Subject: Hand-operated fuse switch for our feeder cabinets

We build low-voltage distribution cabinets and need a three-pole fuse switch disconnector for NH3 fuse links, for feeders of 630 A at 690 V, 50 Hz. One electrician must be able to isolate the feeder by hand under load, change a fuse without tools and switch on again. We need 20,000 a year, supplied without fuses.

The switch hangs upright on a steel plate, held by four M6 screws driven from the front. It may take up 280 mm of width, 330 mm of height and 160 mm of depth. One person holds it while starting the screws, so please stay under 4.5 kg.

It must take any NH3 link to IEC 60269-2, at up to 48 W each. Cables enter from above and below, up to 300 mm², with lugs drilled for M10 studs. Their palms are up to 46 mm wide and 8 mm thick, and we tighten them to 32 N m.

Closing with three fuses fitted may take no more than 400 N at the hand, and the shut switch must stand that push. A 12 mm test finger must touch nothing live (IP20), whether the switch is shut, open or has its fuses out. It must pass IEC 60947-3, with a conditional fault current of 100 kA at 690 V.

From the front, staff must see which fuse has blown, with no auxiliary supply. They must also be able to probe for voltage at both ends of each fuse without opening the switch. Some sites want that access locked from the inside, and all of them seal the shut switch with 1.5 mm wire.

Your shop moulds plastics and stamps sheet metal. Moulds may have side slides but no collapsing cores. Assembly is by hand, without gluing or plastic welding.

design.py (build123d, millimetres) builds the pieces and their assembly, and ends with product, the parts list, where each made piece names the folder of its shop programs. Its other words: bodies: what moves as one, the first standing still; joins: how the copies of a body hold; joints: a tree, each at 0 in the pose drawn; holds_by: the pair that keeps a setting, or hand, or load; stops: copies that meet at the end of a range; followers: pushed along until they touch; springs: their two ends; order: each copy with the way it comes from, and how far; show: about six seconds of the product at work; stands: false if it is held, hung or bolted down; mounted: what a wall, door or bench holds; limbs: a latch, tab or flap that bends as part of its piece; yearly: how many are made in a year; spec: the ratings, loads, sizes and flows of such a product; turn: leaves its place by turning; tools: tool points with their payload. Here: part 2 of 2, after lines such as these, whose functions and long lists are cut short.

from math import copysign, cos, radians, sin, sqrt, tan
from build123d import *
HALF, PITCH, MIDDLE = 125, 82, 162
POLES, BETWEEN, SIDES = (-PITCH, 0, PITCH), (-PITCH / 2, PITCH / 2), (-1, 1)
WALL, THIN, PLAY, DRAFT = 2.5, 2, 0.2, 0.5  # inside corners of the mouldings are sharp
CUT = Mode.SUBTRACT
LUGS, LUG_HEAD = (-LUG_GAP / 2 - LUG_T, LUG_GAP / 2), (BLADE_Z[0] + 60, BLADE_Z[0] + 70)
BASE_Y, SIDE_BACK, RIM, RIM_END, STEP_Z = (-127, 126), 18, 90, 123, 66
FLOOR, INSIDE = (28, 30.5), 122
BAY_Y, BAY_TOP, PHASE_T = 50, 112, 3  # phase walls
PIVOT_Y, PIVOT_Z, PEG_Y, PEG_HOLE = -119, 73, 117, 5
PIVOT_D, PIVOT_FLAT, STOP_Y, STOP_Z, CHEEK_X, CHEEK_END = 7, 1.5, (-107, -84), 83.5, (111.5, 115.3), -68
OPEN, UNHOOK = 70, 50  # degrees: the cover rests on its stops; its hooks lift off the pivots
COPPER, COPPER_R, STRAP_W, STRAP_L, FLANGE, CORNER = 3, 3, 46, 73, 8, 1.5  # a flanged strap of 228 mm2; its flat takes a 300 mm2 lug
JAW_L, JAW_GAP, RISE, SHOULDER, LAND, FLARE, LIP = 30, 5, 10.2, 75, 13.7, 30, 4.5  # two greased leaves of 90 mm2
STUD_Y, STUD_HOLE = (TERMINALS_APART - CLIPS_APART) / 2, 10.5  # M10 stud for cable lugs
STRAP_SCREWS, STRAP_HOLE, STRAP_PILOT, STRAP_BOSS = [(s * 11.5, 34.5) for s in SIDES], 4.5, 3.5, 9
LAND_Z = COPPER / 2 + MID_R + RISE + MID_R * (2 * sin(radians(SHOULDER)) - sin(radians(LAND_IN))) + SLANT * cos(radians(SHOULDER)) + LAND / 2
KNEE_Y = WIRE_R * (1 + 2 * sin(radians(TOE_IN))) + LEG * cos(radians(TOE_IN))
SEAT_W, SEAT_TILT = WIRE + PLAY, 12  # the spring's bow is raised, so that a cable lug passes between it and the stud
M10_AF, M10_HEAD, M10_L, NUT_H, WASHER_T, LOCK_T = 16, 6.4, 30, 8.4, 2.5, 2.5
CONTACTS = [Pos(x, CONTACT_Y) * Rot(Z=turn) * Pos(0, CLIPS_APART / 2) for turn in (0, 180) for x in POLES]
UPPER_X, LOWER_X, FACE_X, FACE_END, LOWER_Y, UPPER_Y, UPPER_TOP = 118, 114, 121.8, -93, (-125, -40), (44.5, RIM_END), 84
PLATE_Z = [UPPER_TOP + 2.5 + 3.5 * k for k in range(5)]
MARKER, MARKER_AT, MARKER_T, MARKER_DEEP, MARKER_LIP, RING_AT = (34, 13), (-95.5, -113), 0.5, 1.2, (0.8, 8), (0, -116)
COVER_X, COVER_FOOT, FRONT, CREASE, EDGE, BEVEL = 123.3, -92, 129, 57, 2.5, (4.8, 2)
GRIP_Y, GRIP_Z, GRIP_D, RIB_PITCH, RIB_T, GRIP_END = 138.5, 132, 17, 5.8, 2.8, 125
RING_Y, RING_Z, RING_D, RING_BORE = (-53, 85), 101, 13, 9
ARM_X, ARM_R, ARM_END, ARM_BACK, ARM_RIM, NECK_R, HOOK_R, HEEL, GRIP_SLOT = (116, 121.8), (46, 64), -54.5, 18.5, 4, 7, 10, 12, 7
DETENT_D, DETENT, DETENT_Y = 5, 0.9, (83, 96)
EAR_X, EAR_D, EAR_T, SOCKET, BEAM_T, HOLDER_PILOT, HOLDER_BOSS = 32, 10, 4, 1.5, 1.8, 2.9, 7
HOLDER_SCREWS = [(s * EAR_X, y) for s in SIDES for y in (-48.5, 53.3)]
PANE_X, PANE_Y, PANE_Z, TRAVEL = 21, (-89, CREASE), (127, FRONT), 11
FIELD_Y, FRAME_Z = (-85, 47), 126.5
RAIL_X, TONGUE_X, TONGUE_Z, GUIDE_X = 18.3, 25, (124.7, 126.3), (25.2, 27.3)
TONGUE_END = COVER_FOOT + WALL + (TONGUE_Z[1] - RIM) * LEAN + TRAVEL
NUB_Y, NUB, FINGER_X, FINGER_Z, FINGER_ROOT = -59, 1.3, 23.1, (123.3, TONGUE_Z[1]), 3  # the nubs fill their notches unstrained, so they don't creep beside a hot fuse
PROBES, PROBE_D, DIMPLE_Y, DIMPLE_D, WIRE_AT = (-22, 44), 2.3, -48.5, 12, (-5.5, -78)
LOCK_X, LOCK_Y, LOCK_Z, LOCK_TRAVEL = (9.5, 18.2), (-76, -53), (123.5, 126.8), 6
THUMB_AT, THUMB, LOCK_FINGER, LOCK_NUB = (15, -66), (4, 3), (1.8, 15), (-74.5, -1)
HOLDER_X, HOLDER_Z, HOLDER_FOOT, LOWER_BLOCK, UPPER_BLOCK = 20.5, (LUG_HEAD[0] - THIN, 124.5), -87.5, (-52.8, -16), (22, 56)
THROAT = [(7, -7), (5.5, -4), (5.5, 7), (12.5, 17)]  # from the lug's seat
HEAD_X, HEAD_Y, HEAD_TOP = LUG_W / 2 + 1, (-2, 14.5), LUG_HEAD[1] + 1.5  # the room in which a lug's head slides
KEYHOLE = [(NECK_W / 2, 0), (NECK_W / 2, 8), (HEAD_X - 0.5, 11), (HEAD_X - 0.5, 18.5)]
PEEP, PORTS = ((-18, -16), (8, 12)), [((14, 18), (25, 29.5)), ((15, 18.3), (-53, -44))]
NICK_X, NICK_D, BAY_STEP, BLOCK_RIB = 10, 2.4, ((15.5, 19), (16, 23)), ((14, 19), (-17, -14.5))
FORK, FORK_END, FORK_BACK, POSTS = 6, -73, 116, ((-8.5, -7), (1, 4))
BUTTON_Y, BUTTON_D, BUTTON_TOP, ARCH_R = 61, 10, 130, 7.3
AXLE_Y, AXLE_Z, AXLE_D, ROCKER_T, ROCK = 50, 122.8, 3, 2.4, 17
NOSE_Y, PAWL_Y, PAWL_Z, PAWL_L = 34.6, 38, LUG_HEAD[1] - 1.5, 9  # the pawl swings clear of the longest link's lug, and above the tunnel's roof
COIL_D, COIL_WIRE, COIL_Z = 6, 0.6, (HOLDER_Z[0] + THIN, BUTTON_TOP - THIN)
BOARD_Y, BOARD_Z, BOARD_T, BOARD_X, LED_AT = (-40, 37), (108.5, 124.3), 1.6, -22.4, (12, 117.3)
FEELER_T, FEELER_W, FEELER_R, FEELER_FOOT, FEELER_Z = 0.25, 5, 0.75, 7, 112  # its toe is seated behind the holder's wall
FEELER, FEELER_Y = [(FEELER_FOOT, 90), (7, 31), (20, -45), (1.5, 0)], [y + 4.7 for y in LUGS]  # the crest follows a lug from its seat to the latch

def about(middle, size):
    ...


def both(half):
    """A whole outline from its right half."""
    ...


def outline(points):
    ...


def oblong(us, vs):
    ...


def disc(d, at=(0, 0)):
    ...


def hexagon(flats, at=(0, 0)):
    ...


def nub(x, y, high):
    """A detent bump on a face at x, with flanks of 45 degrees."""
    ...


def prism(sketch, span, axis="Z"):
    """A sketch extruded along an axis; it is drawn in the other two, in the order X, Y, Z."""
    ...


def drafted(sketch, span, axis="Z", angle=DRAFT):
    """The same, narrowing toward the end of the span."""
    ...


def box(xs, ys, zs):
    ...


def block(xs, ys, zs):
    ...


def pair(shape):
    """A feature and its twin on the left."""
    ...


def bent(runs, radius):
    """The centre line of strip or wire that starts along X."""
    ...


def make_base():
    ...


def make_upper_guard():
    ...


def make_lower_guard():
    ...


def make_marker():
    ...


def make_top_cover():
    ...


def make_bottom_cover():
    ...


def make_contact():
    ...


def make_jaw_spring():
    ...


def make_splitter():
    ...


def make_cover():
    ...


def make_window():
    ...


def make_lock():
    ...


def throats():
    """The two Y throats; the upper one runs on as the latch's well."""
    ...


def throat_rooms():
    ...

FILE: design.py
def head_rooms():
    """Tunnels for the lugs' heads: the floor pulls a fuse out, the roof drives it home. They undercut the throats' walls"""
    return [drafted(oblong((y + HEAD_Y[0] - 0.3, y + HEAD_Y[1]), (LUG_HEAD[0] - 0.3, HEAD_TOP)), (HOLDER_X + 1, -HEAD_X), "X") for y in LUGS]


def board_ways():
    """Openings in the left wall for the board's parts and its sensing springs."""
    face, (back, front) = BOARD_X + BOARD_T, HOLDER_Z
    spans = (FEELER_Y[0] + 1, LOWER_BLOCK[1] - THIN), (LOWER_BLOCK[1], POSTS[0][0]), (POSTS[0][1], POSTS[1][0])
    lamp = block((face, 1 - RAIL_X), (POSTS[1][1], UPPER_BLOCK[0]), (back, front))
    springs = [block((face, x), (y - 6.5, y + end), (back, FEELER_Z + FEELER_W)) for y in LUGS for x, end in ((-5, 0), (0.5 - HEAD_X, 1.5))]
    return [lamp, *springs] + [block((face, 1 - RAIL_X), ys, (back, front - THIN)) for ys in spans]


def make_holder():
    back, front = HOLDER_Z
    skin, inner, head = front - THIN, RAIL_X, BUTTON_D / 2 + 1.5 + THIN
    trough = (LOCK_X[0] - PLAY / 2, inner), (LOCK_Y[0] - LOCK_TRAVEL, LOCK_Y[1])
    with BuildPart() as holder:
        add(drafted(outline(both([(HOLDER_X, HOLDER_FOOT), (HOLDER_X, UPPER_BLOCK[1]), (head, UPPER_BLOCK[1]), (head, BUTTON_Y + head)])), HOLDER_Z))
        add([block((-inner, inner), ys, (back, front)) for ys in ((HOLDER_FOOT + THIN, LOWER_BLOCK[0]), (LOWER_BLOCK[1], UPPER_BLOCK[0]))], mode=CUT)
        add(throat_rooms(), mode=CUT)
        with BuildSketch(mode=Mode.PRIVATE) as cored:  # the blocks are hollow from behind
            add([oblong((-inner, inner), (y0 + THIN, y1 - THIN)) for y0, y1 in (LOWER_BLOCK, (UPPER_BLOCK[0], AXLE_Y - THIN))])
            add([offset(throat, THIN, kind=Kind.INTERSECTION, mode=Mode.PRIVATE) for throat in throats()], mode=CUT)
            add([oblong((-HEAD_X - THIN, HOLDER_X), (y + HEAD_Y[0] - THIN, y + KEYHOLE[-1][1])) for y in LUGS], mode=CUT)
        add([drafted(pocket, (back, skin)) for pocket in cored.faces()], mode=CUT)
        add(pair(block((THROAT[-1][0] + THIN, inner), (AXLE_Y - 2.5, UPPER_BLOCK[1] - THIN), (back, AXLE_Z - 3.5))), mode=CUT)
        with Locations([(0, y) for y in LUGS]):  # keyholes for the NH3 grip lugs
            add(prism(outline(both(KEYHOLE)), (back, back + WALL)), mode=CUT)
            add(box(*PEEP, (skin, front)), mode=CUT)
        add([cut for port in PORTS for cut in pair(box(*port, (skin, front)))], mode=CUT)
        add([*pair(block(*BAY_STEP, (front, front - 2 * THIN))), *pair(block(*BLOCK_RIB, (front, back)))])
        add(pair(drafted(disc(NICK_D, (NICK_X, UPPER_BLOCK[0] - 0.3)), HOLDER_Z)), mode=CUT)
        # the board lies on a ledge between two ribs
        add(box((BOARD_X - 1, -HOLDER_X + 0.3), (BOARD_Y[0] - WALL, BOARD_Y[1] + THIN), (back, BOARD_Z[0])))
        add([block((BOARD_X - 0.5, -HOLDER_X + 0.3), ys, (BOARD_Z[0], front)) for ys in ((BOARD_Y[0] - WALL, BOARD_Y[0] - PLAY), (BOARD_Y[1] + PLAY, BOARD_Y[1] + THIN))])
        add(board_ways(), mode=CUT)
        for x, y in HOLDER_SCREWS:  # ears, with sockets that find the cover's bosses
            ear = oblong((x, copysign(HOLDER_X - 1, x)), about(y, EAR_D)) + disc(EAR_D, (x, y)) - disc(3.8, (x, y))
            add(drafted(ear, (back, back + EAR_T)))
            add(prism(disc(HOLDER_BOSS + 0.3, (x, y)), (back + EAR_T - SOCKET, back + EAR_T)), mode=CUT)
        # the latch's bearings, stops and spring peg
        add(prism(disc(AXLE_D + 2 * PLAY, (AXLE_Y, AXLE_Z)) + oblong(about(AXLE_Y, AXLE_D + 2 * PLAY), (AXLE_Z, FRONT)), (-PANE_X, PANE_X), "X"), mode=CUT)
        add(pair(block((6.5, HEAD_X), (AXLE_Y - 7, AXLE_Y - 5), (HEAD_TOP - 1, AXLE_Z - ROCKER_T / 2))))
        add(head_rooms(), mode=CUT)
        rim = BUTTON_Y + BUTTON_D / 2
        add(block((-1, 1), (rim - 1.7, rim + 2), (back + THIN, AXLE_Z - (rim - AXLE_Y) * sin(radians(ROCK)) - ROCKER_T / 2 * cos(radians(ROCK)))))
        add(drafted(disc(COIL_D - 2, (0, BUTTON_Y)), (back + THIN, back + 9)))
        # trough of the lock slide
        add(block((trough[0][0] - THIN, inner + 1), (HOLDER_FOOT + 1, LOWER_BLOCK[0] + 1), (front, LOCK_Z[0] - THIN)))
        add(box((trough[0][0] - THIN, inner - PLAY), (trough[1][0] - 3, trough[1][1] + 1.5), (front, TONGUE_Z[1])))
        add(box(*trough, (LOCK_Z[0], FRONT)), mode=CUT)
        add([prism(nub(LOCK_X[0], LOCK_NUB[0] - y, LOCK_NUB[1]), (LOCK_Z[0], FRONT)) for y in (0, LOCK_TRAVEL)], mode=CUT)
        add(box(about(THUMB_AT[0], THUMB[0] + 0.6), about(THUMB_AT[1] - LOCK_TRAVEL / 2, LOCK_TRAVEL + THUMB[1] + 1), (back, front)), mode=CUT)
        # forked eye for the window's seal wire
        add(block(about(WIRE_AT[0], FORK), (HOLDER_FOOT + 1, FORK_END), (front, FORK_BACK)))
        eyes = disc(3, WIRE_AT), oblong(about(WIRE_AT[0], 3), (FORK_END - 2, FORK_END + 1)), oblong(about(WIRE_AT[0], 3), about(WIRE_AT[1] - 4.5, 3))
        add([drafted(eye, (FORK_BACK, front)) for eye in eyes], mode=CUT)
    return holder.part


def nose_relief():
    """The rocker's nose is bevelled, so that it stays behind the window when the button is pressed"""
    return Pos(0, AXLE_Y, AXLE_Z) * Rot(X=ROCK) * box((-HEAD_X, HEAD_X), (-AXLE_Y, 0), (FRAME_Z - PLAY - AXLE_Z, FRONT - AXLE_Z))


def make_latch():
    zs = about(AXLE_Z, ROCKER_T)
    with BuildPart() as latch:
        add(prism(outline(both([(2.5, NOSE_Y + 4.5), (9.5, AXLE_Y - 4.5), (11.8, AXLE_Y - 1.8), (11.8, AXLE_Y + 2.5), (3.5, AXLE_Y + 2.5), (3.5, BUTTON_Y)])), zs))
        add(prism(disc(AXLE_D, (AXLE_Y, AXLE_Z)), (-GUIDE_X[1], GUIDE_X[1]), "X"))
        pawl = outline([(NOSE_Y, AXLE_Z), (NOSE_Y, HEAD_TOP), (PAWL_Y, HEAD_TOP), (PAWL_Y + 0.1, PAWL_Z), (PAWL_Y + 1, PAWL_Z), (PAWL_Y + PAWL_L, zs[0]), (PAWL_Y + PAWL_L, AXLE_Z)])
        add(prism(pawl, (-2, 2), "X") & block((-1.4, 1.4), (0, AXLE_Y), (AXLE_Z, PAWL_Z)))  # its back is the lug's lead-in
        add(nose_relief(), mode=CUT)
        add(drafted(disc(BUTTON_D, (0, BUTTON_Y)), (zs[0], BUTTON_TOP)))
        fillet(edges().sort_by(Axis.Z)[-1], 1.5)
        add(drafted(disc(COIL_D + 1.2, (0, BUTTON_Y)), (zs[0], COIL_Z[1]), angle=3), mode=CUT)
    return latch.part


def make_latch_spring():
    with BuildPart() as spring:
        add(prism(disc(COIL_D) - disc(COIL_D - 2 * COIL_WIRE), (0, COIL_Z[1] - COIL_Z[0])))  # the room that the coil fills
    return spring.part


def make_board():
    with BuildPart() as board:
        add(prism(oblong(BOARD_Y, BOARD_Z), (0, BOARD_T)))
    return board.part


def make_feeler():
    with BuildPart() as feeler:
        with BuildSketch():
            trace(bent(FEELER, FEELER_R + FEELER_T / 2), FEELER_T)
        extrude(amount=FEELER_W / 2, both=True)
    return feeler.part


def make_bolt():
    with BuildPart() as bolt:
        add([prism(hexagon(M10_AF), (0, M10_HEAD)), prism(disc(10), (-M10_L, 0))])
    return bolt.part


def make_nut():
    with BuildPart() as nut:
        add(prism(hexagon(M10_AF) - disc(10), (0, NUT_H)))
    return nut.part


def make_washer():
    with BuildPart() as washer:
        add(prism(disc(30) - disc(10.5), (0, WASHER_T)))
    return washer.part


def make_lock_washer():
    with BuildPart() as washer:
        add(prism(disc(23) - disc(10.5), (0, LOCK_T)))  # conical as bought, drawn as the nut flattens it
    return washer.part


def make_screw(d, length):
    with BuildPart() as screw:
        add(prism(disc(1.9 * d), (0, 0.83 * d)))
        fillet(edges().sort_by(Axis.Z)[-1], 0.33 * d)
        add(prism(disc(d), (-length, 0)))
        chamfer(edges().sort_by(Axis.Z)[0], 0.4 * d)
        add(prism(oblong(about(0, d), about(0, d / 4)) + oblong(about(0, d / 4), about(0, d)), (0.35 * d, d)), mode=CUT)
    return screw.part


UPRIGHT = Pos(Z=MIDDLE) * Rot(X=90)

if __name__ == "__main__":
    contact, jaw_spring, splitter, window, lock = make_contact(), make_jaw_spring(), make_splitter(), make_window(), make_lock()
    holder, latch, latch_spring, board, feeler = make_holder(), make_latch(), make_latch_spring(), make_board(), make_feeler()
    bolt, nut, washer, lock_washer = make_bolt(), make_nut(), make_washer(), make_lock_washer()
    strap_screw, holder_screw = make_screw(4.2, 16), make_screw(3.5, 13)
    poles = [UPRIGHT * Pos(x, 0) for x in POLES]
    straps = [UPRIGHT * place * Pos(Z=FLOOR[1]) for place in CONTACTS]
    assembly = Compound(children=[
        UPRIGHT * make_base(),  # Base-1
        UPRIGHT * make_upper_guard(),  # Upper guard-1
        UPRIGHT * make_lower_guard(),  # Lower guard-1
        UPRIGHT * Pos(*MARKER_AT, RIM - MARKER_DEEP) * make_marker(),  # Marker-1
        UPRIGHT * make_top_cover(),  # Top terminal cover-1
        UPRIGHT * make_bottom_cover(),  # Bottom terminal cover-1
        *[place * contact for place in straps],  # Contact
        *[place * Pos(0, JAW_L / 2, LAND_Z) * Rot(X=SEAT_TILT) * Pos(0, KNEE_Y) * Rot(Z=180) * jaw_spring for place in straps],  # Jaw spring
        *[place * Pos(*at, COPPER) * strap_screw for place in straps for at in STRAP_SCREWS],  # Contact screw
        *[place * Pos(0, STUD_Y) * Rot(X=180) * bolt for place in straps],  # Terminal bolt
        *[place * Pos(0, STUD_Y, COPPER) * washer for place in straps],  # Washer
        *[place * Pos(0, STUD_Y, COPPER + WASHER_T) * lock_washer for place in straps],  # Lock washer
        *[place * Pos(0, STUD_Y, COPPER + WASHER_T + LOCK_T) * nut for place in straps],  # Terminal nut
        *[place * Pos(Z=z) * splitter for place in poles for z in PLATE_Z],  # Splitter plate
        UPRIGHT * make_cover(),  # Cover-1
        *[place * window for place in poles],  # Window
        *[place * holder for place in poles],  # Fuse holder
        *[place * Pos(*at, HOLDER_Z[0]) * Rot(X=180) * holder_screw for place in poles for at in HOLDER_SCREWS],  # Holder screw
        *[place * latch for place in poles],  # Fuse latch
        *[place * Pos(0, BUTTON_Y, COIL_Z[0]) * latch_spring for place in poles],  # Latch spring
        *[place * lock for place in poles],  # Lock slide
        *[place * Plane.YZ.offset(BOARD_X).location * board for place in poles],  # Indicator board
        *[place * Pos(BOARD_X + BOARD_T + FEELER_T / 2, y, FEELER_Z) * Rot(Z=-90) * feeler for place in poles for y in FEELER_Y],  # Sensing spring
    ])


def spot(x, y, z):
    return [x, -z, y + MIDDLE]


def copies(name, count, pole=1):
    return [f"{name}-{(pole - 1) * count + k + 1}" for k in range(count)]


def step(put, way, travel):
    return {"put": put, "from": way, "travel": travel}


def made(folder, material, finish, **more):
    return {"folder": folder, "material": material, "finish": finish, **more}


AHEAD, BEHIND, UP, DOWN, LEFT, RIGHT = [0, -1, 0], [0, 1, 0], [0, 0, 1], [0, 0, -1], [-1, 0, 0], [1, 0, 0]
NYLON, PALE, GREY = "PA6-GF30 V0", "#dedcda plastic", "#a3a4ad plastic"
NUMBERED = list(enumerate(POLES, 1))
COVER_ROOT, WINDOW_ROOT, LOCK_ROOT = UPPER_TOP + 0.5, TONGUE_END + FINGER_ROOT + PLAY, LOCK_Y[0] + LOCK_FINGER[1] - PLAY  # where the detents bend
HINGE = {"at": spot(0, PIVOT_Y, PIVOT_Z), "axis": RIGHT}

product = {
    "name": "NH3 fuse switch disconnector, three-pole",
    "yearly": 20000,
    "pieces": {
        "Base": made("base", NYLON, PALE),
        "Upper guard": made("upper_guard", NYLON, PALE),
        "Lower guard": made("lower_guard", NYLON, PALE),
        "Marker": made("marker", "PC V0", "white plastic", flexible=True),
        "Top terminal cover": made("top_cover", NYLON, PALE),
        "Bottom terminal cover": made("bottom_cover", NYLON, PALE),
        "Contact": made("contact", "copper ETP", "silver"),
        "Jaw spring": made("jaw_spring", "spring steel", "zinc steel"),
        "Splitter plate": made("splitter", "steel DC01", "nickel"),
        "Cover": made("cover", NYLON, GREY),
        "Window": made("window", "PC V0", "clear"),
        "Fuse holder": made("holder", NYLON, GREY),
        "Fuse latch": made("latch", NYLON, GREY),
        "Latch spring": made("latch_spring", "stainless steel 304", "stainless steel"),
        "Lock slide": made("lock", "PA6 V0", GREY),
        "Indicator board": made("board", "FR4", "green"),
        "Sensing spring": made("feeler", "phosphor bronze", "tin", flexible=True),
        "Contact screw": {"bought": "TAPPING 4.2x16"},
        "Holder screw": {"bought": "TAPPING 3.5x13"},
        "Terminal bolt": {"bought": "ISO4017 M10x30"},
        "Washer": {"bought": "large or penny washer ISO7093 M10, 30 x 2.5, zinc steel", "material": "mild steel", "finish": "zinc steel", "grams": 12.2},
        "Lock washer": {"bought": "conical spring washer M10, DIN 6796, 10.5 x 23 x 2.5", "material": "spring steel", "finish": "zinc steel", "grams": 6.5},
        "Terminal nut": {"bought": "ISO4032 M10"},
    },
    "bodies": {
        "base": ["Base-1"],
        "cover": ["Cover-1", *copies("Fuse holder", 3), *copies("Holder screw", 12), *copies("Latch spring", 3), *copies("Indicator board", 3), *copies("Sensing spring", 6)],
        **{f"{body} {n}": [f"{piece}-{n}"] for n, x in NUMBERED for body, piece in (("window", "Window"), ("latch", "Fuse latch"), ("lock", "Lock slide"))},
    },
    "joins": [
        *[[f"{piece}-1", "Base-1", "snap"] for piece in ("Upper guard", "Lower guard", "Top terminal cover", "Bottom terminal cover")],
        ["Marker-1", "Lower guard-1", "snap"],
        *[[spring, jaw, "snap"] for spring, jaw in zip(copies("Jaw spring", 6), copies("Contact", 6))],
        *[[plate, "Upper guard-1", "snap"] for plate in copies("Splitter plate", 15)],
        *[[spring, f"Indicator board-{n}", "solder"] for n, x in NUMBERED for spring in copies("Sensing spring", 2, n)],
    ],
    "joints": [
        # with fuses in, the jaws' friction holds it shut too; from UNHOOK on, only its weight keeps it on the pivots
        {"name": "open", "type": "hinge", "on": "base", "moves": "cover", **HINGE, "range": [0, OPEN], "holds_by": ["Upper guard-1", "Cover-1"]},
        # a window slides only while its lock is at 0; the lock is set from inside the open cover
        *[{"name": f"window {n}", "type": "slide", "on": "cover", "moves": f"window {n}", "at": spot(x, 0, PANE_Z[0]), "axis": DOWN, "range": [0, TRAVEL],
           "holds_by": [f"Window-{n}", "Cover-1"]} for n, x in NUMBERED],
        *[{"name": f"release {n}", "type": "hinge", "on": "cover", "moves": f"latch {n}", "at": spot(x, AXLE_Y, AXLE_Z), "axis": LEFT, "range": [0, ROCK]} for n, x in NUMBERED],
        *[{"name": f"lock {n}", "type": "slide", "on": "cover", "moves": f"lock {n}", "at": spot(x + THUMB_AT[0], THUMB_AT[1], LOCK_Z[0]), "axis": DOWN, "range": [0, LOCK_TRAVEL],
           "holds_by": [f"Lock slide-{n}", f"Fuse holder-{n}"]} for n, x in NUMBERED],
    ],
    "stops": [
        *[{"joint": "open", "at": at, "between": ["Cover-1", "Base-1"]} for at in (0, OPEN)],
        *[{"joint": f"window {n}", "at": at, "between": [f"Window-{n}", "Cover-1"]} for n, x in NUMBERED for at in (0, TRAVEL)],
        *[{"joint": f"release {n}", "at": at, "between": [f"Fuse latch-{n}", f"Fuse holder-{n}"]} for n, x in NUMBERED for at in (0, ROCK)],
        *[{"joint": f"lock {n}", "at": at, "between": [f"Lock slide-{n}", f"Fuse holder-{n}"]} for n, x in NUMBERED for at in (0, LOCK_TRAVEL)],
    ],
    "limbs": [  # the cover's detents bend the guard's deck as well
        *[{"name": f"cover detent {n}", "of": "Upper guard-1", "box": [[s * COVER_X - 7, DETENT_Y[0] - 1, COVER_ROOT], [s * COVER_X + 7, DETENT_Y[1] + 1, BAY_TOP]],
           "at": spot(s * (COVER_X - 4), RING_Y[1], COVER_ROOT), "axis": [0, 0, -s], "range": [0, 3.2]} for n, s in enumerate(SIDES, 1)],
        *[{"name": f"window {n} detent {k}", "of": f"Window-{n}", "box": [[s * TONGUE_X - 2.5, WINDOW_ROOT, FINGER_Z[0] - 0.3], [s * TONGUE_X + 2.5, NUB_Y + 3, FINGER_Z[1] + 0.3]],
           "at": spot(x + s * (FINGER_X + TONGUE_X) / 2, WINDOW_ROOT, sum(FINGER_Z) / 2), "axis": [0, -s, 0], "range": [0, 4.5]} for n, x in NUMBERED for k, s in enumerate(SIDES, 1)],
        *[{"name": f"lock detent {n}", "of": f"Lock slide-{n}", "box": [[LOCK_X[0] - 1, LOCK_Y[0] - 1, LOCK_Z[0] - 1], [LOCK_X[0] + LOCK_FINGER[0] + 0.5, LOCK_ROOT, FRONT]],
           "at": spot(x + LOCK_X[0] + LOCK_FINGER[0] / 2, LOCK_ROOT, sum(LOCK_Z) / 2), "axis": AHEAD, "range": [0, 4.2]} for n, x in NUMBERED],
    ],
    "followers": [
        *[{"joint": f"cover detent {n}", "between": [f"cover detent {n}", "Cover-1"], "toward": -1} for n in (1, 2)],
        *[{"joint": f"window {n} detent {k}", "between": [f"window {n} detent {k}", "Cover-1"], "toward": -1} for n, x in NUMBERED for k in (1, 2)],
        *[{"joint": f"lock detent {n}", "between": [f"lock detent {n}", f"Fuse holder-{n}"], "toward": -1} for n, x in NUMBERED],
    ],
    "springs": [{"copy": f"Latch spring-{n}", "from": ["cover", spot(x, BUTTON_Y, COIL_Z[0])], "to": [f"latch {n}", spot(x, BUTTON_Y, COIL_Z[1])]} for n, x in NUMBERED],
    "order": [
        {"put": ["Base-1"]},
        step(copies("Terminal bolt", 6), AHEAD, 100),
        step(copies("Contact", 6), AHEAD, 100),
        step(copies("Contact screw", 12), AHEAD, 100),
        step(copies("Jaw spring", 3), [0, -sin(radians(SEAT_TILT)), cos(radians(SEAT_TILT))], 90),
        step(copies("Jaw spring", 3, 2), [0, -sin(radians(SEAT_TILT)), -cos(radians(SEAT_TILT))], 90),
        *[step(copies(piece, 6), AHEAD, 100) for piece in ("Washer", "Lock washer", "Terminal nut")],
        {"group": "chutes", "steps": [{"put": ["Upper guard-1"]}, step(copies("Splitter plate", 15), UP, 80)]},
        step(["@chutes"], AHEAD, 90),
        step(["Lower guard-1"], AHEAD, 90),
        step(["Marker-1"], AHEAD, 10),  # it is bowed, and its ends slip under the lips
        step(["Top terminal cover-1"], UP, 50),
        step(["Bottom terminal cover-1"], DOWN, 30),
        *[group for n, x in NUMBERED for group in (
            {"group": f"indicator {n}", "steps": [{"put": [f"Indicator board-{n}"]}, step(copies("Sensing spring", 2, n), RIGHT, 10)]},
            {"group": f"holder {n}", "steps": [{"put": [f"Fuse holder-{n}"]}, {"put": [f"@indicator {n}"], "path": [[-5.7, 0, 0], [0, -2.2, 0], [-10.3, 0, -6.2], [-30, 0, 0]]},
                                               step([f"Lock slide-{n}"], AHEAD, 30)]})],
        # the cover lies face down: windows and latches drop into it, and the springs stand in the buttons
        {"group": "lid", "steps": [{"put": ["Cover-1"]}, *[step(copies(piece, 3), BEHIND, 70) for piece in ("Window", "Fuse latch", "Latch spring")],
                                   *[step([f"@holder {n}"], BEHIND, 70) for n, x in NUMBERED], step(copies("Holder screw", 12), BEHIND, 60)]},
        {"put": ["@lid"], "turn": {**HINGE, "angle": UNHOOK}, "path": [[0, 0, STOP_Y[1] - PIVOT_Y + HOOK_R + 0.5], [0, -120, 0]]},
    ],
    "show": [
        {"light": True, "seconds": 1},
        {"move": {f"window {n}": TRAVEL for n, x in NUMBERED}, "seconds": 0.7},
        {"move": {f"window {n}": 0 for n, x in NUMBERED}, "seconds": 0.5},
        {"light": False, "seconds": 0.2},
        {"move": {"open": OPEN}, "seconds": 1.6},
        {"move": {f"release {n}": ROCK for n, x in NUMBERED}, "seconds": 0.5},
        {"move": {f"release {n}": 0 for n, x in NUMBERED}, "seconds": 0.5},
        {"move": {"open": 0}, "seconds": 1},
    ],
    "stands": False,
    "mounted": ["Base-1"],  # by the fitter's four M6 screws
    "spec": {
        "size": [250, 140, 330], "grams": 3860, "volts": 690, "amps": 630, "hz": 50, "ka": 100, "watts_lost": 194, "ip": 20,
        "mates": [*[[jaw, "NH3 base"] for jaw in copies("Contact", 3)], *[[holder, "NH3 grip lugs"] for holder in copies("Fuse holder", 3)], ["Base-1", "mounting plate"],
                  *[[bolt, "stud M10", spot(*(place * Pos(0, STUD_Y, FLOOR[1] + COPPER)).position), AHEAD] for bolt, place in zip(copies("Terminal bolt", 6), CONTACTS)]],
        "loads": [{"on": "Cover-1", "newtons": 400, "way": BEHIND, "at": spot(0, GRIP_Y, GRIP_Z)}],  # a hand drives three fuses home
        "swap": {"pull": AHEAD, "grip": "Cover-1", "release": "release 1", "live": False, "tools": False},  # each fuse has its own release
    },
}
